We supply technical colleges and hobby workshops with bench demonstrators. We want a small tabletop air motor that drives an electrical generator, so that users can turn compressed air into power for lamps and other loads.

1. Output: direct current, with 100 W at the terminals on the highest supply pressure. It must start unaided at 2 bar.
2. Supply: 2 to 15 bar of dry, filtered air through a 6 mm tube that the user pushes in by hand. The exhaust goes into the classroom, so no oil may be added to the air.
3. Unplugged load: users will disconnect the lamp with the valve fully open. The set must then hold a safe speed by itself, and the terminals must never exceed 60 V.
4. Batteries: a 48 V battery left on the output with the air shut must neither heat anything nor run down.
5. Touch: the outer metal that a hand can rest on stays below 60 °C in a 25 °C room.
6. Handling: it stands free on a bench. It takes 60 N when the tube is pushed in, and 150 N when someone leans on top of the air motor, without lasting bend.
7. Room: it fits a storage box 220 mm long, 130 mm deep and 120 mm high inside, wiring included.
8. Mass: at most 1.5 kg, as it is carried between rooms.
9. Teaching: the path from air to electricity should be visible from the front. The set is used under supervision behind a bench screen, so it needs no full enclosure.
10. Volume and cost: 400 sets a year, at a works cost of no more than €250 each. We don't want to pay for dedicated moulds or dies.

## Design

**An air motor without oil or blades**

Two needs shape the motor: no oil in the exhaust, and no tooling at 400 sets a year. A vane motor is compact, but its vanes rub and normally want oil mist. A bladed wheel would be more efficient, but each one is a long milling job. I choose a stack of flat discs. Air enters the gaps at the rim, drags the discs round and leaves near the shaft. Only the two bearings touch.

The height limit of 120 mm caps the diameter. A 96 mm housing on an axis 50 mm above the base leaves 2 mm underneath and tops out at 105.5 mm. The inlet thread needs a thick wall, so the chamber is 70 mm and the discs 68.5 mm. Six discs of 0.91 mm with 0.46 mm gaps make a 7.76 mm stack.

Two brass nozzles with 0.9 mm throats lie side by side across the stack. At 15 bar gauge they pass 0.0404 × 1.6 MPa × 1.27 mm² / √293 K, or 4.8 g/s, less a few per cent for discharge. With an effective jet speed of about 500 m/s on a 27 mm lever, the ideal stall torque is about 0.063 N m. I take it to fall steadily to nothing near 61,000 rpm. At 30,000 rpm that leaves 0.032 N m, or 100 W at the shaft before losses. Twelve 4 mm vents give the exhaust 151 mm², over a hundred times the throats, so the housing holds no real pressure.

A 68.5 mm aluminium disc with only a centre hole sees about 26 MPa at 30,000 rpm (0.825 × 2,700 × 3,142² × 0.03425²). The exhaust ports raise that to an estimated 42 MPa, or 62 MPa at the 36,400 rpm that it may reach off load, against a yield of 276 MPa.

**Bringing the speed down for the magnets**

The generator could sit on the turbine shaft. But a 12 × 3 mm magnet weighs 2.5 g, and at 26 mm radius and 35,000 rpm it pulls outward with nearly 900 N. At a quarter of the speed it pulls with 55 N, which a glued joint can take. So I want 4:1. Gears at this speed would need lubrication. A toothed belt runs dry and shows the power crossing from one machine to the other. Bought 2GT pulleys of 20 and 80 teeth with a 300 mm belt put the shafts 98.14 mm apart, with eight teeth in mesh on the small one. The belt runs at 20 m/s at 30,000 rpm. One shaft above the other would stand about 200 mm high, so they go side by side.

The generator has two steel plates with twelve magnets each, turning on either side of nine coils. An iron-cored stator would give more flux, but its cogging would fight the 2 bar start, so the coils have no iron. The shell that holds them is printed in PA12, then filled with epoxy and kept, which avoids a mould. It is 6 mm thick with 1 mm of air on each side. An aluminium hub keeps the plates 13 mm apart. I estimate 44 V at 7,500 rpm off load.

**When the lamp is unplugged**

Without a load the turbine would head for 61,000 rpm and about 90 V. The 688 bearings are good for 38,000 rpm, and the discs have a first standing wave at an estimated 49,000. A pressure regulator can't solve this: about 2.5 bar already gives 30,000 rpm off load, while full power needs 15.

So the generator becomes the brake. At 48 V a small board switches a dump load across the rectifier, and at 47 V it lets go. That holds the turbine near 35,000 rpm, where it makes 0.0268 N m × 3,665 rad/s, or 98 W. Two 24 V, 60 W cartridge heaters in series are 19.2 Ω and take 48²/19.2 = 120 W.

That heat needs a place. Shedding 98 W to still air with a 35 K rise takes about 0.28 m² of surface, far more than the set has. I put the cartridges in the housing wall just downstream of the jets. Heat is made only while air flows, and 4.6 g/s carries it off for a rise of about 20 K.

A charged 48 V battery stands above the switching point and would feed the heaters with the air shut. A diode in the output's return blocks it.

**Frame and materials**

The base runs on both sides of the upright, so a single bent sheet doesn't suit. Two 1.52 mm S355 plates are laser cut, joined by four tabs in slots, welded and powder coated. The third plate, behind the generator, is the same sheet and hangs on three M3 tie screws. A rest of 1.5 mm stainless sheet, bonded to the base, carries the housing from below on a bed of epoxy.

The housing and cover contain about 90 cm³ of metal: 245 g in aluminium, 710 g in steel. Steel would take the set past 1.5 kg, so they are 6061, turned from bar or a sawn blank, milled and polished. The bearing boss is also 6061. It slides in short slots to tension the belt, which saves an idler.

The shafts are 303 stainless, turned, with flats milled and with ground journals and rotor seats. The ground seats centre the discs and magnet plates with 0.02 mm of play; the flats drive them and keep their angle. Discs and magnet plates have their hole and rim milled in one set-up, so that they run true. Bearings, belt, pulleys, fitting, O-ring, magnets, heaters, rectifier and terminal are bought in standard sizes.

The inlet is tilted by 25°. The line of the 60 N push then meets the bench about 1 mm left of the turbine's axis, inside the feet, whose outermost centres are 48.5 mm to the left.

**Assembly**

The frame is welded and coated first. Magnets are bonded into both plates and each plate is balanced. The coils are linked in their shell and potted. On the upright go the tie screws, front bearing, generator shaft, first plate, hub, stator, second plate, rear bearing and rear plate. Feelers of 1 mm centre the stator.

The disc stack is clamped and balanced on its shaft. The boss takes its bearings and the housing, then the stack, cartridges, cover, nozzles and fitting. The turbine is screwed to the upright, and pulleys and belt go on together. Once the belt is tensioned and the boss screws are tight, the housing is waxed below, the groove between it and the cover is filled with wax, and the rest is slid in from the left, with epoxy under and over it. The wax lets the turbine come off again. Feet, heat pad, limiter board and terminal follow.

**Check against the brief**

1. *100 W:* missed. After belt, bearing, eddy and wall losses I estimate 36 to 75 W at the terminals. Throats of 1.1 mm would pass half as much air again, but off load they would make about 146 W, more than the dump load takes. Measure the first set; throats and heaters must then grow together until it gives 100 W. *Start at 2 bar:* to be tested.
2. *Supply and oil:* met. The fitting takes 6 mm tube and is rated for 15 bar, and nothing needs oil mist. Dirt can block a 0.9 mm throat, so the filter matters.
3. *60 V off load:* met by calculation only while the limiter works, at about 50 V with the switching point 4% high. *Safe speed:* to be tested. The turbine then reaches about 36,400 rpm, only 4% under the bearings' limit, and that rests on my estimate of the generator's voltage. The limiter works through the belt and wiring; if either breaks, nothing holds the speed, and with a broken heater lead the terminals could reach about 90 V. A flyweight trip on the turbine's own shaft must shut an inlet valve below 38,000 rpm (an estimated 56 V, to be measured), and the limiter must switch lower to leave it room, with heaters that still take the turbine's full power there.
4. *Battery:* met by the circuit, though the board's components are still to be chosen. The diode blocks its current, bar a small leakage. A battery connected backwards is shorted through the rectifier, so a DC-rated 4 A fuse sits on the board in the output's return, where blowing it leaves the limiter connected. With the air on, the generator's 50 V adds to the battery's 55 V, so the blown fuse must hold off 105 V and is rated for at least 125 V DC. Through about 0.1 Ω of battery and leads the short reaches 55 V / 0.1 Ω = 550 A, which the fuse must also be rated to break. Full load draws 2.5 A (100 W / 40 V). The diode must be chosen to outlast the fuse.
5. *Below 60 °C:* to be tested. I estimate 45 °C, but 70 °C if the air cools the wall half as well. The rear plate takes about 4.5 W from the rectifier (two diode drops of 0.9 V at 2.5 A), and its temperature has still to be worked out and measured. Whichever of the two tops 60 °C needs an insulating guard before release. The diode on the board might reach 95 °C under full load if only air cooled it. So a silicone pad, pressed to 3 mm between board and base, insulates it and leads its 2 W to the base. At 14 × 14 mm and 3 W/m K the pad adds 10 K, and plated holes through the board add about as much, so I expect the diode some 20 K above the base.
6. *60 N on the tube:* met by calculation for the frame, as given below. The set stands; the inlet's strength is to be tested. *150 N on top:* met by calculation above the axis, to be tested at the left edge. On the upright alone the moment would be 150 N × 23 mm = 3.4 N m. Spread over 40 mm of sheet that is about 220 MPa, but my estimates for yield at the tab slots start as low as 45 N, less even than the 54 N that the tube's push puts downward. So a 1.5 mm rest and its bed of epoxy fill the 2 mm gap under the housing, between two feet 66 mm apart. The base then takes 150 N × 48 mm × 18 mm / 66 mm = 2.0 N m, about 130 MPa over 40 mm of sheet, against a yield of 355 MPa. As it bends, up to about 0.5 N m still reaches the upright, half of what 45 N gives (1.0 N m). This holds only if the housing bears on its rest. A rest of the full 2 mm would stand about 0.15 mm too high on coat and glue, and the play round the boss lets the turbine rise only 0.2 mm, which the sheet's tolerance can use up. The epoxy, laid once the turbine is fixed, takes up these differences. The housing's left edge is 48 mm from the axis, and with feet only 11.5 mm out, leaning on that edge would tip the set. A third pair therefore stands 48.5 mm out. Leaning there bends the base at the upright's first tab with 150 N × 34 mm = 5.1 N m, about 160 MPa if all 85 mm of its width share it.
7. *Room:* met. It is 200 mm long and 105.5 mm high. The base and the rectifier's push-on connectors take 87 mm of depth, which leaves 43 mm for the wire loops behind. The speed trip and its valve have still to be fitted in.
8. *Mass:* met, at about 1.25 kg. That leaves 0.25 kg for the parts still to be added, which must be weighed.
9. *Visible path:* missed in part. The discs are hidden in their housing, and the rectifier and terminals behind the upright. The terminals must move to the front, and we have still to ask the buyer whether a diagram will do for the rest. From the front the inlet, the turbine's housing and the belt drive show. A plain upright would hide the generator, so six windows round the large pulley show its front magnet plate turning before the coil ring. *Guard:* missed. The belt is open, with no guard of its own, and a thin finger could reach the magnet plates through the windows or the 9 mm gaps on either side of the coil ring. A clear cover must close off belt, pulleys, windows and gaps. Its shape round the stepped upright has still to be worked out, with fixings that clear the tie screws and let it come off for tensioning the belt.
10. *€250:* not costed. Quotes for 400 sets a year, with the parts still to be added, must settle it before release. Standard drive parts, laser-cut plates, turned bar and a printed shell without a mould serve it.

Two smaller compromises remain. The tie holes leave 1.3 mm to the stator's rim, and the belt's take-up is short.

The larger throats and heaters, the speed trip with its valve and the lower limiter setting, the clear cover and the terminals' new place are not in the model that follows yet. All of them hold up its release.

design.py (build123d, millimetres) builds the pieces and their assembly, and ends with product, the parts list, where each made piece names the folder of its shop programs. Its other words: bodies: what moves as one, the first standing still; joins: how the copies of a body hold; joints: a tree, each at 0 in the pose drawn; flexible: thin and springy; couples: gears, screws, belts and cables; cables: drawn only; order: each copy with the way it comes from, and how far; show: about six seconds of the product at work; in_place: wound, tied or threaded where it sits; yearly: how many are made in a year; spec: the ratings, loads, sizes and flows of such a product. Part 1 of 2:

FILE: design.py
"""Tabletop generator set: a disc turbine drives an axial-flux generator through a 4:1 toothed belt."""
from math import acos, cos, degrees, pi, radians, sin, tan

from build123d import *


# Screws
M3, M3_CORE, M3_CLEAR, M3_SINK, M3_NUT = 3, 2.5, 3.4, 6.8, 2.4
M3_TAP_DEPTH, M3_DRILL_DEPTH = 8, 10
M4_CLEAR, M4_WASHER = 4.5, 0.8
M6, M6_RELIEF_D, M6_RELIEF = 6, 4.6, 2  # shaft threads
EDGE = 0.3

# Frame
SHEET = 1.52
BASE_L, BASE_LEFT, BASE_FRONT, BASE_R = 200, 58, 32.5, 8
BASE_W = 85
FOOT_D, FOOT_SOLE_D, FOOT_H, FOOT_INSET = 16, 14, 6, 9.5
FOOT_WEB, FOOT_RECESS_D = 3, 7
AXIS_H, CENTRES = 50, 98.14  # centres for a 300 mm belt on 20 and 80 teeth
UPRIGHT_LEFT, UPRIGHT_TOP, UPRIGHT_CORNER_R, UPRIGHT_BLEND_R, CROWN_R = 19, 18, 17, 8, 44
TABS, TAB_W, TAB_PITCH, TAB_X, TAB_PLAY = 4, 24, 42, 60.5, 0.3
WINDOW_R, WINDOW_W, WINDOW_ARC = 33, 10, 30  # round the large pulley, between the tie holes
REST_W, REST_L, REST_T, REST_BED = 20, 17, 1.5, 1  # under the turbine's housing; the bed is 0.5 thick at its lowest
TAKE_UP, SLOT_X, NOSE_PLAY = 1.5, -0.5, 0.4  # the turbine slides to tension the belt
FOOT_XS = (46.5, BASE_L - FOOT_INSET, FOOT_INSET)  # from the base's left end; the first pair carries the housing's rest
FOOT_GRID = [Pos(x - BASE_L / 2, y) for x in FOOT_XS for y in (FOOT_INSET - BASE_W / 2, BASE_W / 2 - FOOT_INSET)]
BASE_TOP = FOOT_H + SHEET
AXIS_Z = BASE_TOP + AXIS_H
BASE_X, BASE_Y = BASE_L / 2 - BASE_LEFT, BASE_W / 2 - BASE_FRONT

# Bearings 688 and F688, and the shafts in them
SHAFT_D, BEARING_D, BEARING_W, INNER_RING_D, SEAL_D, BEARING_CORNER = 8, 16, 5, 10.6, 14, 0.2
BEARING_FLANGE_D, BEARING_FLANGE = 18, 1
BONDED_SEAT_D = BEARING_D + 0.03  # room for retaining compound
SHOULDER_D, SHOULDER, SLEEVE_BORE = 10.4, 0.8, 8.1
PILOT_PLAY, FLAT_PLAY, HOLE_CORNER_R = 0.02, 0.15, 1.2  # ground seats centre the rotors, flats drive them
SLIP, FLAT, FLAT_L = 0.03, 0.5, 6  # pulley seats
SHAFT_END_Y, SHAFT_CHAMFER = -20.3, 0.5

# Turbine: 15 bar gives 4.6 g/s of air and about 100 W at 30,000 rpm. Off load, the speed limiter holds it at 35,000
BOSS_D, BOSS_L, BOSS_PCD, BOSS_SCREWS = 35, 14.5, 30, 4
NOSE_D, NOSE_L, LIP_D, LIP = 21, 2, 14.4, 1
TAIL_D, RECESS, TAIL_PLAY, HOUSING_PCD, HOUSING_SCREW_ANGLE = 20, 1.5, 0.05, 28, 45
WAVES, WAVE_OD, WAVE_ID, WAVE_T, WAVE_GAP, WAVE_PRELOAD = 3, 15.7, 12.8, 0.2, 0.4, 0.5
HOUSING_D, HOUSING_L, COVER_T, RIM_CHAMFER = 96, 15, 3, 0.4
CHAMBER_D, HOUSING_WALL, SHAFT_HOLE_D = 70, 3.5, 12.5
SPIGOT_L, SPIGOT_PLAY, EXHAUST_D = 2.2, 0.1, 32
CAP_D, CAP_L, CAP_WALL, VENTS, VENT_D, VENT_PCD = 38, 13, 2, 12, 4, 25
COVER_PCD, COVER_SCREWS, COVER_SCREW_ANGLE = 86, 6, 30
CORD, GLAND_D, GLAND = 1.5, 74.2, 1.15  # O-ring 70 x 1.5
INLET_TILT, INLET_OFFSET, INLET_HEIGHT, SPOT_D = 25, 25, 41, 12
PORT_D, PORT_PITCH, PORT_CORE = 9.728, 0.907, 8.8  # 1/8 taper pipe thread, ISO 7-1, drawn and tapped parallel
MAKE_UP = 1  # room under the hexagon, so that the taper seals before it seats
PORT_TAP_DEPTH, PORT_DEPTH, DUCT_D, DUCT_END = 9.4, 10.8, 2.5, 19
NOZZLES, NOZZLE_PITCH, NOZZLE_OFFSET = 2, 3.8, 27  # side by side across the discs
NOZZLE_D, NOZZLE_PRESS, NOZZLE_L, NOZZLE_SEAT_L = 3, 0.03, 4, 4.5
THROAT_D, MOUTH_D, MOUTH_ANGLE = 0.9, 1.5, 60
FITTING_AF, FITTING_HEX, FITTING_THREAD, FITTING_BORE, TUBE_D = 10, 7.5, 8, 4, 6
RELEASE_D, RELEASE_NECK_D, RELEASE_RING, RELEASE_GAP = 10.4, 8, 1.6, 0.9
RELEASE_SLEEVE = 4
DISCS, DISC_D, DISC_T, DISC_GAP, DISC_SPACER_D = 6, 68.5, 0.91, 0.46, 14
DISC_PORTS, DISC_PORT_R, DISC_PORT_W, DISC_PORT_ARC = 4, 12, 7, 36
DISC_SEAT_AF, CUT_PLAY, COLLAR_D, CLAMP_D, COLLAR_L, THREAD_L = 7, 0.2, 12, 16, 4, 10.5
DISC_CLEAR = 0.7  # in front of the stack; the wider gap behind it takes the sheets' tolerance
STACK = DISCS * DISC_T + (DISCS - 1) * DISC_GAP
CHAMBER_W = HOUSING_L - HOUSING_WALL - SPIGOT_L
INLET_Z = SPIGOT_L + CHAMBER_W / 2
TAIL_END = BOSS_L + RECESS - 0.1
HOUSING_Y = SHEET + BOSS_L
COVER_Y = HOUSING_Y + HOUSING_L
FRONT_BEARING_Y = SHEET - NOSE_L + LIP
TURBINE_JOURNAL_Y = FRONT_BEARING_Y - 1
WAVE_Y = HOUSING_Y + RECESS - WAVE_GAP
STACK_Y = HOUSING_Y + HOUSING_WALL + DISC_CLEAR
DISC_SEAT_END = STACK_Y + STACK + COLLAR_L - M6_RELIEF
TURBINE_END_Y = DISC_SEAT_END + THREAD_L
BEARING_SLEEVE_L = WAVE_Y - FRONT_BEARING_Y - 2 * BEARING_W

# Drive, for a 2GT belt of 2 mm pitch
PITCH, PITCH_LINE, SMALL_TEETH, LARGE_TEETH = 2, 0.254, 20, 80
TOOTH_TIP_R, TOOTH_FLANK_R, TOOTH_SHIFT, TOOTH_ROOT_R = 0.555, 1, 0.4, 0.15  # the 2GT tooth, 0.75 high
GROOVE_PLAY, GROOVE_MOUTH_R = 0.04, 0.2
BELT_TEETH, BELT_W, BELT_BACK = 150, 6, 0.63
SHAFT_SPACER_L, TEETH_Z, TEETH_W, FLANGE_T = 4.8, 7.2, 7, 1.2
SMALL_D, LARGE_FLANGE_D, LARGE_SEAT_D, SWAGE, SEAM = 16, 54, 42.5, 0.3, 0.5
LARGE_HUB_D, SET_SCREW_Z, SET_SCREW_L, SET_SCREW_ANGLES, FLAT_ANGLE = 18, 2.9, 4, (0, 90), 225
SMALL_OD, LARGE_OD = (teeth * PITCH / pi - 2 * PITCH_LINE for teeth in (SMALL_TEETH, LARGE_TEETH))
TEETH_END = TEETH_Z + TEETH_W
PULLEY_L = TEETH_END + FLANGE_T
PULLEY_Y = FRONT_BEARING_Y - SHAFT_SPACER_L
FLAT_Y = PULLEY_Y - SET_SCREW_Z

# Generator: 12 poles of N42 and 9 coils in star give about 44 V DC at 7,500 rpm, and 40 V at 100 W
STATOR_D, STATOR_T, STATOR_R, STATOR_Y, REAR_PLATE_D = 88, 6, 1.2, 10.6, 88
TIE_PCD, TIE_HOLES, TIE_HOLE_D, TIE_ANGLES, TIE_SCREW_L = 82, 6, 3.2, (60, 180, 300), 30
STATOR_BORE, TROUGH_ID, TROUGH_OD, TROUGH_DEPTH, POST_PLAY = 24, 32, 76, 5.2, 0.4
COILS, WIRE, WIRE_PITCH, TURNS, LAYERS, COIL_D, POLE_R = 9, 0.5, 0.58, 6, 12, 17, 26
TAIL_L, LINK_R, LINK_Z = 9.5, 36.6, 3.5  # a coil's two ends, and the wires between the coils
FIRST_COIL, LEAD_D, LEAD_HOLE_D, LEAD_Z, LEAD_CLEAR = 6, 1.2, 1.6, 2, 2.5  # the three phase leads
POLES, MAGNET_D, MAGNET_T, AIR_GAP, POCKET, GLUE_PLAY = 12, 12, 3, 1, 0.5, 0.1
ROTOR_D, ROTOR_T, HUB_D, GRIP_HOLES, GRIP_HOLE_D, GRIP_PCD = 67, 2.28, 20, 3, 5.5, 29
ROTOR_SEAT_D, ROTOR_SEAT_AF, ROTOR_COLLAR_D = 10, 8.6, 14
COIL_T = TURNS * WIRE_PITCH + WIRE
COIL_Z = TROUGH_DEPTH - COIL_T
COIL_BORE = COIL_D - 2 * ((LAYERS - 1) * WIRE_PITCH + WIRE)
COIL_START = (TAIL_L, (COIL_BORE + WIRE) / 2, WIRE / 2 - WIRE_PITCH)
COIL_FINISH = (TAIL_L, (WIRE - COIL_D) / 2, WIRE / 2)
HUB_L = STATOR_T + 2 * (AIR_GAP + MAGNET_T - POCKET)
HUB_Y = STATOR_Y + (STATOR_T - HUB_L) / 2
FRONT_PLATE_Y = HUB_Y - ROTOR_T
GENERATOR_SHOULDER_Y = SHEET + BEARING_FLANGE
GENERATOR_JOURNAL_Y = GENERATOR_SHOULDER_Y - BEARING_W - 1
REAR_PLATE_Y = 2 * STATOR_Y + STATOR_T - SHEET
ROTOR_SPACER_Y = HUB_Y + HUB_L + ROTOR_T
ROTOR_SEAT_END = ROTOR_SPACER_Y - 0.5
REAR_BEARING_Y = REAR_PLATE_Y - BEARING_FLANGE
GENERATOR_NUT_Y = REAR_BEARING_Y + BEARING_W + SHAFT_SPACER_L
JOURNAL_END = GENERATOR_NUT_Y - M6_RELIEF
GENERATOR_END_Y = JOURNAL_END + THREAD_L

# Rectifier and output terminal
BRIDGE_W, BRIDGE_H, BRIDGE_HOLE, BRIDGE_DROP = 28.5, 10, 5.2, 26
BLADE_W, BLADE_T, BLADE_H = 6.3, 0.8, 10  # 6.3 mm flat tabs
BLADES = [(-10, -10), (0, -10), (10, -10), (-10, 10), (10, 10)]  # three phases, plus, minus
RECEPTACLE_SIZE, RECEPTACLE_GRIP = (8, 4, 17), 0.04
TERMINAL_AT, TERMINAL_SIZE, TERMINAL_PITCH, TERMINAL_WEB = (70, 41), (18, 20, 14), 12, 4
TERMINAL_WIRE_Z, TERMINAL_WIRE_D = 4.5, 3.2

# Speed limiter: at 48 V the board switches a dump load across the rectifier, and the generator brakes the turbine.
# The load is two cartridges in the housing's wall, which the turbine's own air cools.
# A diode in the output's return keeps a battery on the terminals from heating them when no air flows
CARTRIDGE_D, CARTRIDGE_L, CARTRIDGE_TIP, CARTRIDGE_OHMS = 5.95, 15, 0.6, 9.6  # 6 x 15 cartridge
CARTRIDGE_PCD, CARTRIDGE_ANGLES, SOCKET_D, SOCKET_DEPTH = 85, (180, 240), 6, 13.4
KEEPER_D, KEEPER_DEPTH, CARTRIDGE_LEAD_PITCH = 6.5, 1.8, 2  # the cover's counterbores keep them in
BOARD_XY, BOARD_L, BOARD_W, BOARD_T, BOARD_R, BOARD_LIFT = (24, 44), 56, 16, 1.6, 1, 3
BOARD_HOLES, BOARD_HOLE_D = [(-24, 4), (24, 4)], 3.2
WIRE_PADS, PAD_PITCH = {"J1": (24, -3), "J2": (-24, -5.9), "J3": (-24, -1.8)}, 4.6  # supply and cartridges
RETURN_PAD = (-8.4, 4.6)  # for the lead from the minus terminal
FUSE_XY, FUSE_SIZE = (-7, -4), (22, 6.5, 8)  # in the output's return
HEAT_PAD_XY, HEAT_PAD_SIZE = (13, 0), (14, 14, BOARD_LIFT)  # under the diode

UP = (Align.CENTER, Align.CENTER, Align.MIN)
CUT = Mode.SUBTRACT
FLIP = Rot(180, 0, 0)


def cylinder(d, start, end, mode=Mode.ADD):
    with Locations((0, 0, start)):
        Cylinder(d / 2, end - start, align=UP, mode=mode)


def rims(part, *places):
    """The round edges about the axis at the given (diameter, z)."""
    return [edge for edge in part.edges().filter_by(GeomType.CIRCLE) for d, z in places
            if abs(edge.radius - d / 2) < 0.001 and (edge.arc_center - Vector(0, 0, z)).length < 0.001]


def tapped_holes(face, pcd, count, start_angle=0):
    """Blind M3 holes into a face whose normal points out of the metal."""
    with Locations(face), PolarLocations(pcd / 2, count, start_angle):
        cylinder(M3, -M3_TAP_DEPTH, 0, CUT)
        cylinder(M3_CORE, -M3_DRILL_DEPTH, 0, CUT)


def flat(d, depth, start, end, angle=0):
    with Locations(Rot(0, 0, angle) * Pos(d / 2 - depth, 0, start)):
        Box(d, d, end - start, align=(Align.MIN, Align.CENTER, Align.MIN), mode=CUT)


def flatted_hole(d, af):
    """The milled hole for a seat with two flats."""
    with BuildSketch() as hole:
        Circle(d / 2)
        Rectangle(af + 2 * FLAT_PLAY, 2 * d, mode=Mode.INTERSECT)
        fillet(hole.vertices(), HOLE_CORNER_R)
    return hole.sketch


def level(z):
    return Pos(0, 0, z)


# ---------------------------------------------------------------- frame

def make_base():
    with BuildPart() as base:
        with BuildSketch():
            RectangleRounded(BASE_L, BASE_W, BASE_R)
            with Locations(*FOOT_GRID):
                Circle(M3_CLEAR / 2, mode=CUT)
            with Locations((TERMINAL_AT[0] - BASE_X, TERMINAL_AT[1] - BASE_Y)):
                Circle(M3_CLEAR / 2, mode=CUT)
            with Locations((BOARD_XY[0] - BASE_X, BOARD_XY[1] - BASE_Y)), Locations(*BOARD_HOLES):
                Circle(M3_CLEAR / 2, mode=CUT)
            with Locations((TAB_X - BASE_X, SHEET / 2 - BASE_Y)), GridLocations(TAB_PITCH, 0, TABS, 1):
                Rectangle(TAB_W + TAB_PLAY, SHEET + TAB_PLAY, mode=CUT)
        extrude(amount=SHEET)
    return base.part


def make_upright():
    """The origin is on the turbine's axis."""
    with BuildPart() as upright:
        with BuildSketch() as outline:
            with Locations((-UPRIGHT_LEFT, -AXIS_H)):
                Rectangle(UPRIGHT_LEFT + CENTRES + CROWN_R, AXIS_H, align=Align.MIN)
                Rectangle(UPRIGHT_LEFT + CENTRES, AXIS_H + UPRIGHT_TOP, align=Align.MIN)
            with Locations((CENTRES, 0)):
                Circle(CROWN_R)
            corner, blend = outline.vertices().filter_by_position(Axis.Y, UPRIGHT_TOP - 0.01, UPRIGHT_TOP + 0.01).sort_by(Axis.X)
            fillet(corner, UPRIGHT_CORNER_R)
            fillet(outline.vertices().sort_by_distance(blend)[0], UPRIGHT_BLEND_R)
            with Locations((TAB_X, -AXIS_H - SHEET / 2)), GridLocations(TAB_PITCH, 0, TABS, 1):
                Rectangle(TAB_W, SHEET)
            with Locations((SLOT_X, 0)):
                SlotCenterToCenter(TAKE_UP, NOSE_D + NOSE_PLAY, mode=CUT)
                with PolarLocations(BOSS_PCD / 2, BOSS_SCREWS, rotate=False):
                    SlotCenterToCenter(TAKE_UP, M3_CLEAR, mode=CUT)
            with Locations((CENTRES, 0)):
                Circle(BONDED_SEAT_D / 2, mode=CUT)  # seat for an F688 bearing
                with PolarLocations(0, TIE_HOLES):
                    SlotArc(Edge.make_circle(WINDOW_R, start_angle=30 - WINDOW_ARC / 2, end_angle=30 + WINDOW_ARC / 2), WINDOW_W, mode=CUT)
                with PolarLocations(TIE_PCD / 2, TIE_HOLES):
                    Circle(TIE_HOLE_D / 2, mode=CUT)
        extrude(amount=SHEET)
    return upright.part


def make_housing_rest():
    """With its bed it fills the gap under the housing, so that a hand's weight goes to the base and not through the upright."""
    with BuildPart() as rest:
        Box(REST_W, REST_L, REST_T, align=UP)
    return rest.part


def make_rest_bed():
    """The epoxy between the rest and the round housing; it takes up the coat, the glue and the sheets' tolerance."""
    with BuildPart() as bed:
        Box(REST_W, REST_L, REST_BED, align=UP)
        with Locations(Pos(0, 0, AXIS_H - REST_T) * Rot(90, 0, 0)):
            cylinder(HOUSING_D, -REST_L, REST_L, CUT)
    return bed.part


def make_rear_plate():
    with BuildPart() as plate:
        with BuildSketch():
            Circle(REAR_PLATE_D / 2)
            Circle(BONDED_SEAT_D / 2, mode=CUT)  # seat for an F688 bearing
            with PolarLocations(TIE_PCD / 2, TIE_HOLES):
                Circle(TIE_HOLE_D / 2, mode=CUT)
            with Locations((0, -BRIDGE_DROP)):
                Circle(M4_CLEAR / 2, mode=CUT)
        extrude(amount=SHEET)
    return plate.part


# ---------------------------------------------------------------- turbine

def make_bearing_boss():
    """The nose passes through the upright; the tail centres the housing."""
    tail_d = TAIL_D - TAIL_PLAY
    with BuildPart() as boss:
        cylinder(BOSS_D, 0, BOSS_L)
        cylinder(NOSE_D, -NOSE_L, 0)
        cylinder(tail_d, BOSS_L, TAIL_END)
        cylinder(LIP_D, -NOSE_L, 0, CUT)
        cylinder(BEARING_D, LIP - NOSE_L, TAIL_END, CUT)  # one seat for two 688 bearings
        chamfer(rims(boss, (BOSS_D, 0), (BOSS_D, BOSS_L), (NOSE_D, -NOSE_L), (LIP_D, -NOSE_L),
                     (tail_d, TAIL_END), (BEARING_D, TAIL_END)), EDGE)
        tapped_holes(FLIP, BOSS_PCD, BOSS_SCREWS)
        tapped_holes(level(BOSS_L), HOUSING_PCD, BOSS_SCREWS, HOUSING_SCREW_ANGLE)
    return boss.part


INLET = Pos(-INLET_OFFSET, INLET_HEIGHT, INLET_Z) * Rot(-90, 0, 0)  # the underside of the fitting's hexagon
NOZZLE_PLACES = [Pos(INLET_OFFSET - NOZZLE_OFFSET, 0, -PORT_DEPTH) * place for place in GridLocations(0, NOZZLE_PITCH, 1, NOZZLES).locations]
SOCKETS = [Rot(0, 0, angle) * Pos(CARTRIDGE_PCD / 2, 0) for angle in CARTRIDGE_ANGLES]
KEEPERS = [FLIP * place * FLIP for place in SOCKETS]  # the same places on the cover

def make_housing():
    """Open toward -z; the inlet points along +y."""
    floor = HOUSING_L - HOUSING_WALL
    with BuildPart() as housing:
        cylinder(HOUSING_D, 0, HOUSING_L)
        cylinder(CHAMBER_D, 0, floor, CUT)
        cylinder(GLAND_D, 0, GLAND, CUT)
        cylinder(SHAFT_HOLE_D, floor, HOUSING_L, CUT)
        cylinder(TAIL_D, HOUSING_L - RECESS, HOUSING_L, CUT)
        chamfer(rims(housing, (HOUSING_D, 0), (HOUSING_D, HOUSING_L)), RIM_CHAMFER)
        tapped_holes(FLIP, COVER_PCD, COVER_SCREWS, COVER_SCREW_ANGLE)
        with Locations(*SOCKETS):
            cylinder(SOCKET_D, 0, SOCKET_DEPTH, CUT)  # reamed for a 6 mm cartridge
        with Locations(level(floor) * FLIP), PolarLocations(HOUSING_PCD / 2, BOSS_SCREWS, INLET_TILT - HOUSING_SCREW_ANGLE):
            CounterSinkHole(M3_CLEAR / 2, M3_SINK / 2, HOUSING_WALL, 90)
        with Locations(INLET):
            cylinder(SPOT_D, -MAKE_UP, HOUSING_D / 2, CUT)
            cylinder(PORT_D, -PORT_TAP_DEPTH, 0, CUT)
            cylinder(PORT_CORE, -PORT_DEPTH, 0, CUT)
            with Locations(*NOZZLE_PLACES):
                cylinder(NOZZLE_D, -NOZZLE_SEAT_L, 0, CUT)
                cylinder(DUCT_D, DUCT_END + PORT_DEPTH - INLET_HEIGHT, 0, CUT)
    return housing.part


MOUTH_L = MOUTH_D / 2 / tan(radians(MOUTH_ANGLE / 2))


def make_nozzle():
    """Its throat limits the air. Both ends are alike, so it goes in either way round."""
    d = NOZZLE_D + NOZZLE_PRESS
    with BuildPart() as nozzle:
        cylinder(d, 0, NOZZLE_L)
        chamfer(rims(nozzle, (d, 0), (d, NOZZLE_L)), EDGE)
        cylinder(THROAT_D, 0, NOZZLE_L, CUT)
        with Locations(level(0), level(NOZZLE_L) * FLIP):
            Cone(MOUTH_D / 2, 0, MOUTH_L, align=UP, mode=CUT)
    return nozzle.part


def make_cover():
    """The spigot is the inner wall of the O-ring's gland; the cap shuts in the shaft's end, and its vents are the exhaust."""
    spigot_d = CHAMBER_D - SPIGOT_PLAY
    with BuildPart() as cover:
        cylinder(HOUSING_D, 0, COVER_T)
        cylinder(spigot_d, -SPIGOT_L, 0)
        cylinder(CAP_D, COVER_T, CAP_L)
        cylinder(EXHAUST_D, -SPIGOT_L, CAP_L - CAP_WALL, CUT)
        chamfer(rims(cover, (HOUSING_D, 0), (HOUSING_D, COVER_T), (spigot_d, -SPIGOT_L),
                     (EXHAUST_D, -SPIGOT_L), (CAP_D, CAP_L)), RIM_CHAMFER)
        with PolarLocations(VENT_PCD / 2, VENTS):
            cylinder(VENT_D, CAP_L - CAP_WALL, CAP_L, CUT)
        with Locations(level(COVER_T)), PolarLocations(COVER_PCD / 2, COVER_SCREWS, COVER_SCREW_ANGLE):
            CounterSinkHole(M3_CLEAR / 2, M3_SINK / 2, COVER_T, 90)
        with Locations(*KEEPERS):
            cylinder(KEEPER_D, 0, KEEPER_DEPTH, CUT)
            cylinder(VENT_D, 0, COVER_T, CUT)  # for the cartridge's leads
    return cover.part


def shaft_ends(shaft, journal_y, thread_y, end_y):
    """The pulley seat in front of a shaft and the M6 thread behind it."""
    cylinder(SHAFT_D - SLIP, SHAFT_END_Y, journal_y)
    cylinder(M6_RELIEF_D, thread_y, thread_y + M6_RELIEF)
    cylinder(M6, thread_y + M6_RELIEF, end_y)
    chamfer(rims(shaft, (SHAFT_D - SLIP, SHAFT_END_Y), (M6, end_y)), SHAFT_CHAMFER)
    flat(SHAFT_D, FLAT, FLAT_Y - FLAT_L / 2, FLAT_Y + FLAT_L / 2)


def make_turbine_shaft():
    """z is the distance behind the upright's front face."""
    with BuildPart() as shaft:
        cylinder(SHAFT_D, TURBINE_JOURNAL_Y, WAVE_Y)  # journal for two 688 bearings
        cylinder(SHOULDER_D, WAVE_Y, WAVE_Y + SHOULDER)
        cylinder(COLLAR_D, WAVE_Y + SHOULDER, STACK_Y)
        cylinder(SHAFT_D - PILOT_PLAY, STACK_Y, DISC_SEAT_END)
        shaft_ends(shaft, TURBINE_JOURNAL_Y, DISC_SEAT_END, TURBINE_END_Y)
        for side in (0, 180):
            flat(SHAFT_D, (SHAFT_D - DISC_SEAT_AF) / 2, STACK_Y, DISC_SEAT_END, side)
    return shaft.part

def make_disc():
    """Two flats drive it; the air leaves through the ports round them. 42 MPa at 30,000 rpm, first standing wave at 49,000."""
    hole = flatted_hole(SHAFT_D, DISC_SEAT_AF)
    with BuildPart() as disc:
        with BuildSketch():
            Circle(DISC_D / 2)
            add(hole, mode=CUT)
            with PolarLocations(0, DISC_PORTS):
                SlotArc(Edge.make_circle(DISC_PORT_R, start_angle=0, end_angle=DISC_PORT_ARC), DISC_PORT_W, mode=CUT)
        extrude(amount=DISC_T)
    return disc.part


def make_ring(d, bore, length):
    with BuildPart() as ring:
        with BuildSketch():
            Circle(d / 2)
            Circle(bore / 2, mode=CUT)
        extrude(amount=length)
    return ring.part


def make_disc_spacer():
    return make_ring(DISC_SPACER_D, SHAFT_D + CUT_PLAY, DISC_GAP)


def make_clamp_collar():
    """Its rim is the stock for balancing the disc stack."""
    return make_ring(CLAMP_D, SHAFT_D, COLLAR_L)


def make_bearing_sleeve():
    return make_ring(SHOULDER_D, SLEEVE_BORE, BEARING_SLEEVE_L)


def make_shaft_spacer():
    return make_ring(SHOULDER_D, SLEEVE_BORE, SHAFT_SPACER_L)


# ---------------------------------------------------------------- drive

def tooth_form(play):
    """The 2GT tooth's flanks and tip; it points to -x from its land at x = 0."""
    with BuildSketch() as form:
        with Locations((0, TOOTH_SHIFT)):
            Circle(TOOTH_FLANK_R + play)
        with Locations((0, -TOOTH_SHIFT)):
            Circle(TOOTH_FLANK_R + play, mode=Mode.INTERSECT)
        fillet(form.vertices().sort_by(Axis.X)[0], TOOTH_TIP_R + play)
    return form.sketch


def make_pulley(teeth, od, hub_d, flange_d, seat_d=0):
    """The hub's face is at z = 0. With seat_d it has two flanges, swaged on seats of that size."""
    groove = tooth_form(GROOVE_PLAY)
    with BuildPart() as pulley:
        cylinder(hub_d, 0, TEETH_Z)
        cylinder(flange_d, TEETH_END, PULLEY_L)
        if seat_d:
            cylinder(flange_d, TEETH_Z - FLANGE_T, TEETH_Z)
            cylinder(seat_d + 2 * SEAM, PULLEY_L - SEAM, PULLEY_L, CUT)
            cylinder(seat_d, TEETH_Z - FLANGE_T - SWAGE, PULLEY_L + SWAGE)
        cylinder(SHAFT_D, 0, PULLEY_L + SWAGE, CUT)
        chamfer(rims(pulley, (hub_d, 0), (SHAFT_D, 0), (SHAFT_D, PULLEY_L + SWAGE)), EDGE)
        with Locations(*SET_SCREW_HOLES):
            cylinder(M3, 0, hub_d / 2, CUT)
        with BuildSketch(Plane.XY.offset(TEETH_Z).rotated((0, 0, -FLAT_ANGLE))) as rim:
            Circle(od / 2)
            with PolarLocations(od / 2, teeth):
                add(groove, mode=CUT)
            fillet([corner for corner in rim.vertices() if Vector(corner).length > od / 2 - 0.001], GROOVE_MOUTH_R)
            Circle(SHAFT_D / 2, mode=CUT)
        extrude(amount=TEETH_W)
    return pulley.part


SET_SCREW_HOLES = [Rot(0, 0, angle) * level(SET_SCREW_Z) * Rot(0, 90, 0) for angle in SET_SCREW_ANGLES]


def make_small_pulley():
    return make_pulley(SMALL_TEETH, SMALL_OD, SMALL_D, SMALL_D)


def make_large_pulley():
    return make_pulley(LARGE_TEETH, LARGE_OD, LARGE_HUB_D, LARGE_FLANGE_D, LARGE_SEAT_D)


def belt_loop(out):
    """The belt's path, so far outside the pulleys' tips, starting at its left end."""
    small, large = SMALL_OD / 2 + out, LARGE_OD / 2 + out
    leaves = degrees(acos((small - large) / CENTRES))
    with BuildLine() as loop:
        first = CenterArc((0, 0), small, 180, 180 - leaves)
        wrap = CenterArc((CENTRES, 0), large, -leaves, 2 * leaves)
        last = CenterArc((0, 0), small, leaves, 180 - leaves)
        Line(first @ 1, wrap @ 0)
        Line(wrap @ 1, last @ 0)
    return loop.wire()


def make_belt():
    """The teeth are evenly spaced along the pitch line."""
    pitch_line = belt_loop(PITCH_LINE)
    start = pitch_line.param_at_point((-SMALL_OD / 2 - PITCH_LINE, 0))
    teeth = []
    for i in range(BELT_TEETH):
        u = (start + i / BELT_TEETH) % 1
        outward = (pitch_line % u).rotate(Axis.Z, -90)
        teeth.append(Plane(pitch_line @ u - outward * PITCH_LINE, x_dir=outward, z_dir=(0, 0, 1)).location)
    form = tooth_form(0)
    with BuildSketch() as tooth:
        add(form)
        split(bisect_by=Plane.YZ, keep=Keep.BOTTOM)
        Rectangle(BELT_BACK / 2, 0.8 * PITCH, align=(Align.MIN, Align.CENTER))
        fillet(tooth.vertices().filter_by_position(Axis.X, -0.001, 0.001).sort_by(Axis.Y)[1:3], TOOTH_ROOT_R)
    with BuildPart() as belt:
        with BuildSketch():
            add(Face(belt_loop(BELT_BACK), [belt_loop(0)]))
            with Locations(*teeth):
                add(tooth.sketch)
        extrude(amount=BELT_W)
    return belt.part


# ---------------------------------------------------------------- generator

def make_generator_shaft():
    """z is the distance behind the upright's front face."""
    with BuildPart() as shaft:
        cylinder(SHAFT_D, GENERATOR_JOURNAL_Y, JOURNAL_END)  # journals for two F688 bearings
        cylinder(SHOULDER_D, GENERATOR_SHOULDER_Y, GENERATOR_SHOULDER_Y + SHOULDER)
        cylinder(ROTOR_COLLAR_D, GENERATOR_SHOULDER_Y + SHOULDER, FRONT_PLATE_Y)
        cylinder(ROTOR_SEAT_D - PILOT_PLAY, FRONT_PLATE_Y, ROTOR_SEAT_END)
        chamfer(rims(shaft, (ROTOR_SEAT_D - PILOT_PLAY, ROTOR_SEAT_END)), EDGE)
        shaft_ends(shaft, GENERATOR_JOURNAL_Y, JOURNAL_END, GENERATOR_END_Y)
        for side in (0, 180):
            flat(ROTOR_SEAT_D, (ROTOR_SEAT_D - ROTOR_SEAT_AF) / 2, FRONT_PLATE_Y, ROTOR_SEAT_END, side)
    return shaft.part


def make_rotor_plate():
    """The pockets place the magnets from the flats, so the poles of the two plates face each other. The three holes take a puller."""
    hole = flatted_hole(ROTOR_SEAT_D, ROTOR_SEAT_AF)
    with BuildPart() as plate:
        with BuildSketch():
            Circle(ROTOR_D / 2)
            add(hole, mode=CUT)
            with PolarLocations(GRIP_PCD / 2, GRIP_HOLES):
                Circle(GRIP_HOLE_D / 2, mode=CUT)
        extrude(amount=ROTOR_T)
        with PolarLocations(POLE_R, POLES):
            cylinder(MAGNET_D + GLUE_PLAY, ROTOR_T - POCKET, ROTOR_T, CUT)
    return plate.part


def make_rotor_hub():
    with BuildPart() as hub:
        cylinder(HUB_D, 0, HUB_L)
        cylinder(ROTOR_SEAT_D, 0, HUB_L, CUT)
        chamfer(hub.edges().filter_by(GeomType.CIRCLE), EDGE)
    return hub.part


def make_rotor_spacer():
    length = REAR_BEARING_Y - ROTOR_SPACER_Y
    with BuildPart() as spacer:
        cylinder(ROTOR_COLLAR_D, 0, length - SHOULDER)
        cylinder(SHOULDER_D, length - SHOULDER, length)
        cylinder(SLEEVE_BORE, 0, length, CUT)
    return spacer.part


def make_coil():
    """78 turns of self-bonding enamelled wire in twelve layers. The start crosses its face; both tails point outward."""
    with BuildPart() as coil:
        cylinder(COIL_D, 0, COIL_T)
        cylinder(COIL_BORE + 2 * WIRE, -WIRE_PITCH, 0)
        cylinder(COIL_BORE, -WIRE_PITCH, COIL_T, CUT)
        with Locations(*[Pos(end) * Rot(0, 90, 0) for end in (COIL_START, COIL_FINISH)]):
            cylinder(WIRE, -TAIL_L, 0)
    return coil.part


COIL_PLACES = [Rot(0, 0, 360 * i / COILS) * Pos(POLE_R, 0, COIL_Z) for i in range(COILS)]
LEAD_HOLES = [Rot(0, 0, 360 * i / COILS) * Pos(0, COIL_START[1], LEAD_Z) * Rot(0, 90, 0) for i in range(FIRST_COIL, COILS)]
TIE_PLACES = [Rot(0, 0, angle) * Pos(TIE_PCD / 2, 0) for angle in TIE_ANGLES]


def trough():
    """The room for coils, links and resin, open at the stator's rear face, z = 0; a post stands in each coil."""
    with BuildPart() as room:
        cylinder(TROUGH_OD, 0, TROUGH_DEPTH)
        cylinder(TROUGH_ID, 0, TROUGH_DEPTH, CUT)
        with Locations(*COIL_PLACES):
            cylinder(COIL_BORE - POST_PLAY, 0, COIL_T, CUT)
    return room.part


def make_stator():
    """The coils are laid in it, linked and led out through the rim; then it is poured full of epoxy."""
    room = trough()
    with BuildPart() as stator:
        cylinder(STATOR_D, 0, STATOR_T)
        fillet(rims(stator, (STATOR_D, 0), (STATOR_D, STATOR_T)), STATOR_R)
        cylinder(STATOR_BORE, 0, STATOR_T, CUT)
        add(room, mode=CUT)
        with Locations(*TIE_PLACES):
            cylinder(M3_CLEAR, 0, STATOR_T, CUT)
        with Locations(*LEAD_HOLES):
            cylinder(LEAD_HOLE_D, LINK_R, STATOR_D / 2, CUT)
    return stator.part


def make_potting():
    """It covers the coils by 1.2 and their tails by 0.6."""
    room, coil = trough(), make_coil()
    with BuildPart() as potting:
        add(room)
        with Locations(*COIL_PLACES):
            add(coil, mode=CUT)
    return potting.part


def make_limiter_board():
    with BuildPart() as board:
        with BuildSketch():
            RectangleRounded(BOARD_L, BOARD_W, BOARD_R)
            with Locations(*BOARD_HOLES):
                Circle(BOARD_HOLE_D / 2, mode=CUT)
        extrude(amount=BOARD_T)
    return board.part


def make_fuse():
    """With its holder."""
    with BuildPart() as fuse:
        Box(*FUSE_SIZE, align=UP)
    return fuse.part


def make_heat_pad():
    """As pressed between the board and the base."""
    with BuildPart() as heat_pad:
        Box(*HEAT_PAD_SIZE, align=UP)
    return heat_pad.part


# ---------------------------------------------------------------- bought parts

def make_screw(d, length, head_d, head_h, key, crown):
    """Socket screw; a large crown rounds it into a button head."""
    with BuildPart() as screw:
        cylinder(head_d, 0, head_h)
        fillet(rims(screw, (head_d, head_h)), crown)
        cylinder(d, -length, 0)
        chamfer(rims(screw, (d, -length)), EDGE)
        with BuildSketch(Plane.XY.offset(head_h)):
            RegularPolygon(key / 2, 6, major_radius=False)
        extrude(amount=-0.6 * head_h, mode=CUT)
    return screw.part


def make_cap_screw(length):
    return make_screw(M3, length, 5.5, 3, 2.5, EDGE)


def make_countersunk_screw(length, head_d=6.7):
    head_h = (head_d - M3) / 2
    with BuildPart() as screw:
        cylinder(M3, -length, 0)
        with Locations(level(-head_h)):
            Cone(M3 / 2, head_d / 2, head_h, align=UP)
        with BuildSketch():
            RegularPolygon(1, 6, major_radius=False)
        extrude(amount=-1.3, mode=CUT)
    return screw.part


def make_set_screw():
    with BuildPart() as screw:
        cylinder(M3, -SET_SCREW_L, 0)
        chamfer(rims(screw, (M3, -SET_SCREW_L)), EDGE)
        with BuildSketch():
            RegularPolygon(0.75, 6, major_radius=False)
        extrude(amount=-1.5, mode=CUT)
    return screw.part


def hexagon(af, height):
    """A hexagon with turned-off corners."""
    corners = af / cos(pi / 6)
    with BuildPart() as body:
        cylinder(corners, 0, height)
        chamfer(body.edges().filter_by(GeomType.CIRCLE), (corners - af) / 2)
        with BuildSketch():
            RegularPolygon(af / 2, 6, major_radius=False)
        extrude(amount=height, mode=Mode.INTERSECT)
    return body.part


def make_nut(d, af, height, collar=0):
    with BuildPart() as nut:
        add(hexagon(af, height))
        if collar:
            cylinder(af - 1, height, height + collar)
        cylinder(d, 0, height + collar, CUT)
    return nut.part


def make_flanged_outer_ring():
    with BuildPart() as ring:
        cylinder(BEARING_D, 0, BEARING_W)
        cylinder(BEARING_FLANGE_D, 0, BEARING_FLANGE)
        cylinder(INNER_RING_D + 0.1, 0, BEARING_W, CUT)
        with Locations(level(0), level(BEARING_W - EDGE)):
            cylinder(SEAL_D, 0, EDGE, CUT)
    return ring.part


def make_inner_ring():
    with BuildPart() as ring:
        cylinder(INNER_RING_D, 0, BEARING_W)
        cylinder(SHAFT_D, 0, BEARING_W, CUT)
        chamfer(rims(ring, (SHAFT_D, 0), (SHAFT_D, BEARING_W)), BEARING_CORNER)
    return ring.part


def make_outer_ring():
    with BuildPart() as ring:
        cylinder(BEARING_D, 0, BEARING_W)
        cylinder(INNER_RING_D + 0.1, 0, BEARING_W, CUT)
        with Locations(level(0), level(BEARING_W - EDGE)):
            cylinder(SEAL_D, 0, EDGE, CUT)
        chamfer(rims(ring, (BEARING_D, 0), (BEARING_D, BEARING_W)), BEARING_CORNER)
    return ring.part


def make_wave_washer():
    """At its free height; with the bearings' play taken up it presses with about 10 N. Solid, it stops the discs short of the cover."""
    rise, steps = (WAVE_GAP + WAVE_PRELOAD - WAVE_T) / 2, 8 * WAVES
    angles = [2 * pi * i / steps for i in range(steps)]
    with BuildLine():
        edges = [Spline([(d / 2 * cos(a), d / 2 * sin(a), (WAVE_GAP - WAVE_T) / 2 + rise * cos(WAVES * a)) for a in angles],
                        periodic=True) for d in (WAVE_ID, WAVE_OD)]
    with BuildPart() as washer:
        add(Solid.extrude(Face.make_surface_from_curves(*[edge.edge() for edge in edges]), (0, 0, WAVE_T)))
    return washer.part


def make_o_ring():
    with BuildPart() as ring:
        Torus((CHAMBER_D + CORD) / 2, CORD / 2)
    return ring.part


def make_fitting_body():
    with BuildPart() as body:
        add(hexagon(FITTING_AF, FITTING_HEX))
        cylinder(PORT_D, -FITTING_THREAD, 0)
        cylinder(FITTING_BORE, -FITTING_THREAD, 0, CUT)
        cylinder(TUBE_D, -FITTING_THREAD / 2, FITTING_HEX, CUT)  # takes 6 mm tube
        cylinder(RELEASE_NECK_D, FITTING_HEX - RELEASE_SLEEVE, FITTING_HEX, CUT)
    return body.part

def make_release_collar():
    top = 2 * RELEASE_RING + RELEASE_GAP
    with BuildPart() as collar:
        cylinder(RELEASE_NECK_D, -RELEASE_SLEEVE, top)
        with Locations(level(0), level(top - RELEASE_RING)):
            cylinder(RELEASE_D, 0, RELEASE_RING)
        cylinder(TUBE_D + 0.4, -RELEASE_SLEEVE, top, CUT)
        fillet(rims(collar, (RELEASE_D, top), (TUBE_D + 0.4, top)), 0.5)
    return collar.part


def make_foot():
    with BuildPart() as foot:
        Cone(FOOT_SOLE_D / 2, FOOT_D / 2, FOOT_H, align=UP)
        cylinder(FOOT_RECESS_D, 0, FOOT_H - FOOT_WEB, CUT)
        cylinder(M3_CLEAR, 0, FOOT_H, CUT)
    return foot.part


def make_magnet():
    with BuildPart() as magnet:
        cylinder(MAGNET_D, 0, MAGNET_T)
    return magnet.part


BLADE_PLACES = [Pos(x, -y, BRIDGE_H) for x, y in BLADES]


def make_rectifier():
    with BuildPart() as bridge:
        with BuildSketch():
            RectangleRounded(BRIDGE_W, BRIDGE_W, 2)
            Circle(BRIDGE_HOLE / 2, mode=CUT)
        extrude(amount=BRIDGE_H)
        with Locations(*BLADE_PLACES):
            Box(BLADE_W, BLADE_T, BLADE_H, align=UP)
    return bridge.part


def make_receptacle():
    with BuildPart() as receptacle:
        Box(*RECEPTACLE_SIZE, align=UP)
        fillet(receptacle.edges().filter_by(Axis.Z), 1)
        Box(BLADE_W, BLADE_T - RECEPTACLE_GRIP, BLADE_H, align=UP, mode=CUT)  # grips a 6.3 x 0.8 tab
    return receptacle.part


def make_dump_cartridge():
    """Its tip is at z = 0; both leads leave the other end."""
    with BuildPart() as cartridge:
        cylinder(CARTRIDGE_D, 0, CARTRIDGE_L)
        chamfer(rims(cartridge, (CARTRIDGE_D, 0)), CARTRIDGE_TIP)
    return cartridge.part


def make_terminal_block():
    length, width, height = TERMINAL_SIZE
    with BuildPart() as block:
        Box(length, width, height, align=UP)
        cylinder(M3_CLEAR, 0, height, CUT)
        cylinder(6.5, TERMINAL_WEB, height, CUT)
        with GridLocations(length / 2, TERMINAL_PITCH, 2, 2):
            cylinder(4, height - 4, height, CUT)
        with Locations(*[Pos(0, y, TERMINAL_WIRE_Z) * Rot(0, 90, 0) for y in (-TERMINAL_PITCH / 2, TERMINAL_PITCH / 2)]):
            cylinder(TERMINAL_WIRE_D, 2, length / 2, CUT)
            cylinder(TERMINAL_WIRE_D, -length / 2, -2, CUT)
    return block.part


# ---------------------------------------------------------------- places

def front(x, y, angle=0):
    """On a shaft's axis, the piece's z toward the belt; the angle is anticlockwise from there."""
    return Pos(x, y, AXIS_Z) * Rot(90, 0, 0) * Rot(0, 0, angle)


def rear(x, y, angle=0):
    """The same with the piece's z away from the belt."""
    return front(x, y, angle) * FLIP


def ring_of(pcd, count, start_angle=0):
    return PolarLocations(pcd / 2, count, start_angle).locations


HOUSING_AT = front(0, COVER_Y, INLET_TILT)
FITTING_AT = HOUSING_AT * INLET
COVER_AT = rear(0, COVER_Y, INLET_TILT)
STATOR_AT = front(CENTRES, STATOR_Y + STATOR_T)
BRIDGE_AT = Pos(0, 0, -BRIDGE_DROP) * rear(CENTRES, REAR_PLATE_Y + SHEET)
TERMINAL = Pos(*TERMINAL_AT, BASE_TOP)
CARTRIDGES = [HOUSING_AT * place * level(SOCKET_DEPTH) * FLIP for place in SOCKETS]
BOARD_AT = Pos(*BOARD_XY, BASE_TOP + BOARD_LIFT)
BOARD_POSTS = [BOARD_AT * Pos(hole) for hole in BOARD_HOLES]
FEET = [Pos(BASE_X, BASE_Y) * place for place in FOOT_GRID]
ROTOR_FACES = [rear(CENTRES, HUB_Y, FLAT_ANGLE), front(CENTRES, HUB_Y + HUB_L, FLAT_ANGLE)]
TURBINE_BEARINGS = [rear(0, FRONT_BEARING_Y), rear(0, WAVE_Y - BEARING_W)]
GENERATOR_BEARINGS = [front(CENTRES, GENERATOR_SHOULDER_Y), rear(CENTRES, REAR_BEARING_Y)]
TIE_NUT_YS = [SHEET + M3_NUT, STATOR_Y, STATOR_Y + STATOR_T + M3_NUT, REAR_PLATE_Y, REAR_PLATE_Y + SHEET + M3_NUT]
SET_SCREWS = [front(x, FLAT_Y, FLAT_ANGLE + angle) * Rot(0, 90, 0) * level(tip + SET_SCREW_L)
              for x in (0, CENTRES) for angle, tip in zip(SET_SCREW_ANGLES, (SHAFT_D / 2 - FLAT, (SHAFT_D - SLIP) / 2))]

if __name__ == "__main__":
    disc, disc_spacer, coil, magnet = make_disc(), make_disc_spacer(), make_coil(), make_magnet()
    rotor_plate, nozzle, receptacle = make_rotor_plate(), make_nozzle(), make_receptacle()
    inner_ring, outer_ring = make_inner_ring(), make_outer_ring()
    flanged_ring, foot, set_screw = make_flanged_outer_ring(), make_foot(), make_set_screw()
    nut, lock_nut = make_nut(M3, 5.5, M3_NUT), make_nut(M6, 10, 5.2, 1.8)
    boss_screw, tie_screw, sunk_screw = make_cap_screw(8), make_cap_screw(TIE_SCREW_L), make_countersunk_screw(10)
    foot_screw, shaft_spacer = make_screw(M3, 8, 5.7, 1.65, 2, 1.4), make_shaft_spacer()

    cartridge, board_spacer, board_screw = make_dump_cartridge(), make_ring(6, BOARD_HOLE_D, BOARD_LIFT), make_cap_screw(10)
    assembly = Compound(children=[
        Pos(BASE_X, BASE_Y, FOOT_H) * make_base(),  # Base-1
        front(0, SHEET) * make_upright(),  # Upright-1
        Pos(0, (HOUSING_Y + COVER_Y + COVER_T) / 2, BASE_TOP) * make_housing_rest(),  # Housing rest-1
        Pos(0, (HOUSING_Y + COVER_Y + COVER_T) / 2, BASE_TOP + REST_T) * make_rest_bed(),  # Rest bed-1
        *[place * foot for place in FEET],  # Foot
        *[place * level(FOOT_H - FOOT_WEB) * FLIP * foot_screw for place in FEET],  # Foot screw
        *[place * level(BASE_TOP) * nut for place in FEET],  # Foot nut
        rear(0, SHEET) * make_bearing_boss(),  # Bearing boss-1
        *[front(0, 0) * place * boss_screw for place in ring_of(BOSS_PCD, BOSS_SCREWS)],  # Boss screw
        *[place * outer_ring for place in TURBINE_BEARINGS],  # Turbine bearing outer
        *[place * inner_ring for place in TURBINE_BEARINGS],  # Turbine bearing inner
        rear(0, FRONT_BEARING_Y + BEARING_W) * make_bearing_sleeve(),  # Bearing sleeve-1
        rear(0, WAVE_Y) * make_wave_washer(),  # Wave washer-1
        HOUSING_AT * make_housing(),  # Housing-1
        *[rear(0, HOUSING_Y + HOUSING_WALL) * place * sunk_screw for place in ring_of(HOUSING_PCD, BOSS_SCREWS, HOUSING_SCREW_ANGLE)],  # Housing screw
        rear(0, 0, FLAT_ANGLE) * make_turbine_shaft(),  # Turbine shaft-1
        *[rear(0, STACK_Y + i * (DISC_T + DISC_GAP), FLAT_ANGLE) * disc for i in range(DISCS)],  # Disc
        *[rear(0, STACK_Y + i * (DISC_T + DISC_GAP) + DISC_T) * disc_spacer for i in range(DISCS - 1)],  # Disc spacer
        rear(0, STACK_Y + STACK) * make_clamp_collar(),  # Clamp collar-1
        rear(0, STACK_Y + STACK + COLLAR_L) * lock_nut,  # Shaft nut-1
        rear(0, COVER_Y - GLAND / 2) * make_o_ring(),  # O-ring-1
        COVER_AT * make_cover(),  # Cover-1
        *[COVER_AT * level(COVER_T) * place * sunk_screw for place in ring_of(COVER_PCD, COVER_SCREWS, COVER_SCREW_ANGLE)],  # Cover screw
        *[FITTING_AT * place * level(-NOZZLE_L) * nozzle for place in NOZZLE_PLACES],  # Nozzle
        FITTING_AT * make_fitting_body(),  # Inlet fitting-1
        FITTING_AT * level(FITTING_HEX) * make_release_collar(),  # Release collar-1
        rear(0, PULLEY_Y) * shaft_spacer,  # Shaft spacer-1
        front(0, PULLEY_Y, FLAT_ANGLE) * make_small_pulley(),  # Small pulley-1
        front(CENTRES, PULLEY_Y, FLAT_ANGLE) * make_large_pulley(),  # Large pulley-1
        *[place * set_screw for place in SET_SCREWS],  # Set screw
        front(0, PULLEY_Y - TEETH_Z - (TEETH_W - BELT_W) * 0.7) * make_belt(),  # Belt-1
        *[place * flanged_ring for place in GENERATOR_BEARINGS],  # Generator bearing outer
        *[place * inner_ring for place in GENERATOR_BEARINGS],  # Generator bearing inner
        rear(CENTRES, 0, FLAT_ANGLE) * make_generator_shaft(),  # Generator shaft-1
        *[face * level(-ROTOR_T) * rotor_plate for face in ROTOR_FACES],  # Rotor plate
        *[face * level(-POCKET) * place * magnet for face in ROTOR_FACES for place in ring_of(2 * POLE_R, POLES)],  # Magnet
        rear(CENTRES, HUB_Y) * make_rotor_hub(),  # Rotor hub-1
        rear(CENTRES, ROTOR_SPACER_Y) * make_rotor_spacer(),  # Rotor spacer-1
        rear(CENTRES, REAR_BEARING_Y + BEARING_W) * shaft_spacer,  # Shaft spacer-2
        rear(CENTRES, GENERATOR_NUT_Y) * lock_nut,  # Shaft nut-2
        STATOR_AT * make_stator(),  # Stator-1
        *[STATOR_AT * place * coil for place in COIL_PLACES],  # Coil
        STATOR_AT * make_potting(),  # Potting-1
        front(CENTRES, REAR_PLATE_Y + SHEET) * make_rear_plate(),  # Rear plate-1
        *[front(CENTRES, 0) * place * tie_screw for place in TIE_PLACES],  # Tie screw
        *[front(CENTRES, y) * place * nut for y in TIE_NUT_YS for place in TIE_PLACES],  # Tie nut
        BRIDGE_AT * make_rectifier(),  # Rectifier-1
        BRIDGE_AT * level(-SHEET) * FLIP * make_screw(4, 20, 7.6, 2.2, 2.5, 1.9),  # Rectifier screw-1
        BRIDGE_AT * level(BRIDGE_H) * make_ring(9, 4.3, M4_WASHER),  # Rectifier washer-1
        BRIDGE_AT * level(BRIDGE_H + M4_WASHER) * make_nut(4, 7, 3.2, 1.8),  # Rectifier nut-1
        *[BRIDGE_AT * place * receptacle for place in BLADE_PLACES],  # Receptacle
        TERMINAL * make_terminal_block(),  # Terminal block-1
        TERMINAL * level(TERMINAL_WEB) * make_cap_screw(10),  # Terminal screw-1
        TERMINAL * level(-SHEET) * FLIP * make_nut(M3, 5.5, M3_NUT, 1.6),  # Terminal nut-1
        *[place * cartridge for place in CARTRIDGES],  # Dump cartridge
        BOARD_AT * make_limiter_board(),  # Limiter board-1
        BOARD_AT * Pos(*FUSE_XY, BOARD_T) * make_fuse(),  # Fuse-1
        BOARD_AT * Pos(*HEAT_PAD_XY, -BOARD_LIFT) * make_heat_pad(),  # Heat pad-1
        *[place * level(-BOARD_LIFT) * board_spacer for place in BOARD_POSTS],  # Board spacer
        *[place * level(BOARD_T) * board_screw for place in BOARD_POSTS],  # Board screw
        *[place * level(-BOARD_LIFT - SHEET) * FLIP * nut for place in BOARD_POSTS],  # Board nut
    ])


# ---------------------------------------------------------------- product

def copies(name, last, first=1):
    return [f"{name}-{i}" for i in range(first, last + 1)]


def made(name, material, finish):
    return {name: {"folder": name.lower().replace(" ", "_"), "material": material, "finish": finish}}


def steel(size):
    return {"bought": size, "finish": "stainless steel"}


def pulley(teeth, hub_d):
    return {"bought": f"flanged timing pulley 2GT, {teeth} teeth, 8 mm bore, for a 6 mm belt", "finish": "aluminium", "material": ALUMINIUM,
            "threads": [{"male": False, "d": M3, "pitch": M3 - M3_CORE, "from": point(hole, z=hub_d / 2), "to": point(hole, z=SHAFT_D / 2 - FLAT)}
                        for hole in SET_SCREW_HOLES]}


def put(names, way, travel=60):
    return {"put": names if isinstance(names, list) else [names], "from": list(way), "travel": travel}


def point(place, x=0, y=0, z=0):
    return list((place * Pos(x, y, z)).position)


def way_of(place):
    return list(Plane(place).z_dir)


def lead(d, colour, *points):
    return {"d": d, "finish": colour, "through": [["frame", list(at), list(way)] for at, way in points]}


def blade(i):
    return point(BRIDGE_AT * BLADE_PLACES[i], z=RECEPTACLE_SIZE[2])


def on_stator(coil, r, z, heading):
    """A point and a direction on the radius through a coil; heading 0 is outward."""
    spoke = STATOR_AT * Rot(0, 0, 360 * (FIRST_COIL + coil) / COILS)
    return point(spoke, r, 0, z), Plane(spoke * Rot(0, 0, heading)).x_dir


def tail(coil, end):
    return point(STATOR_AT * COIL_PLACES[(FIRST_COIL + coil) % COILS], *end)
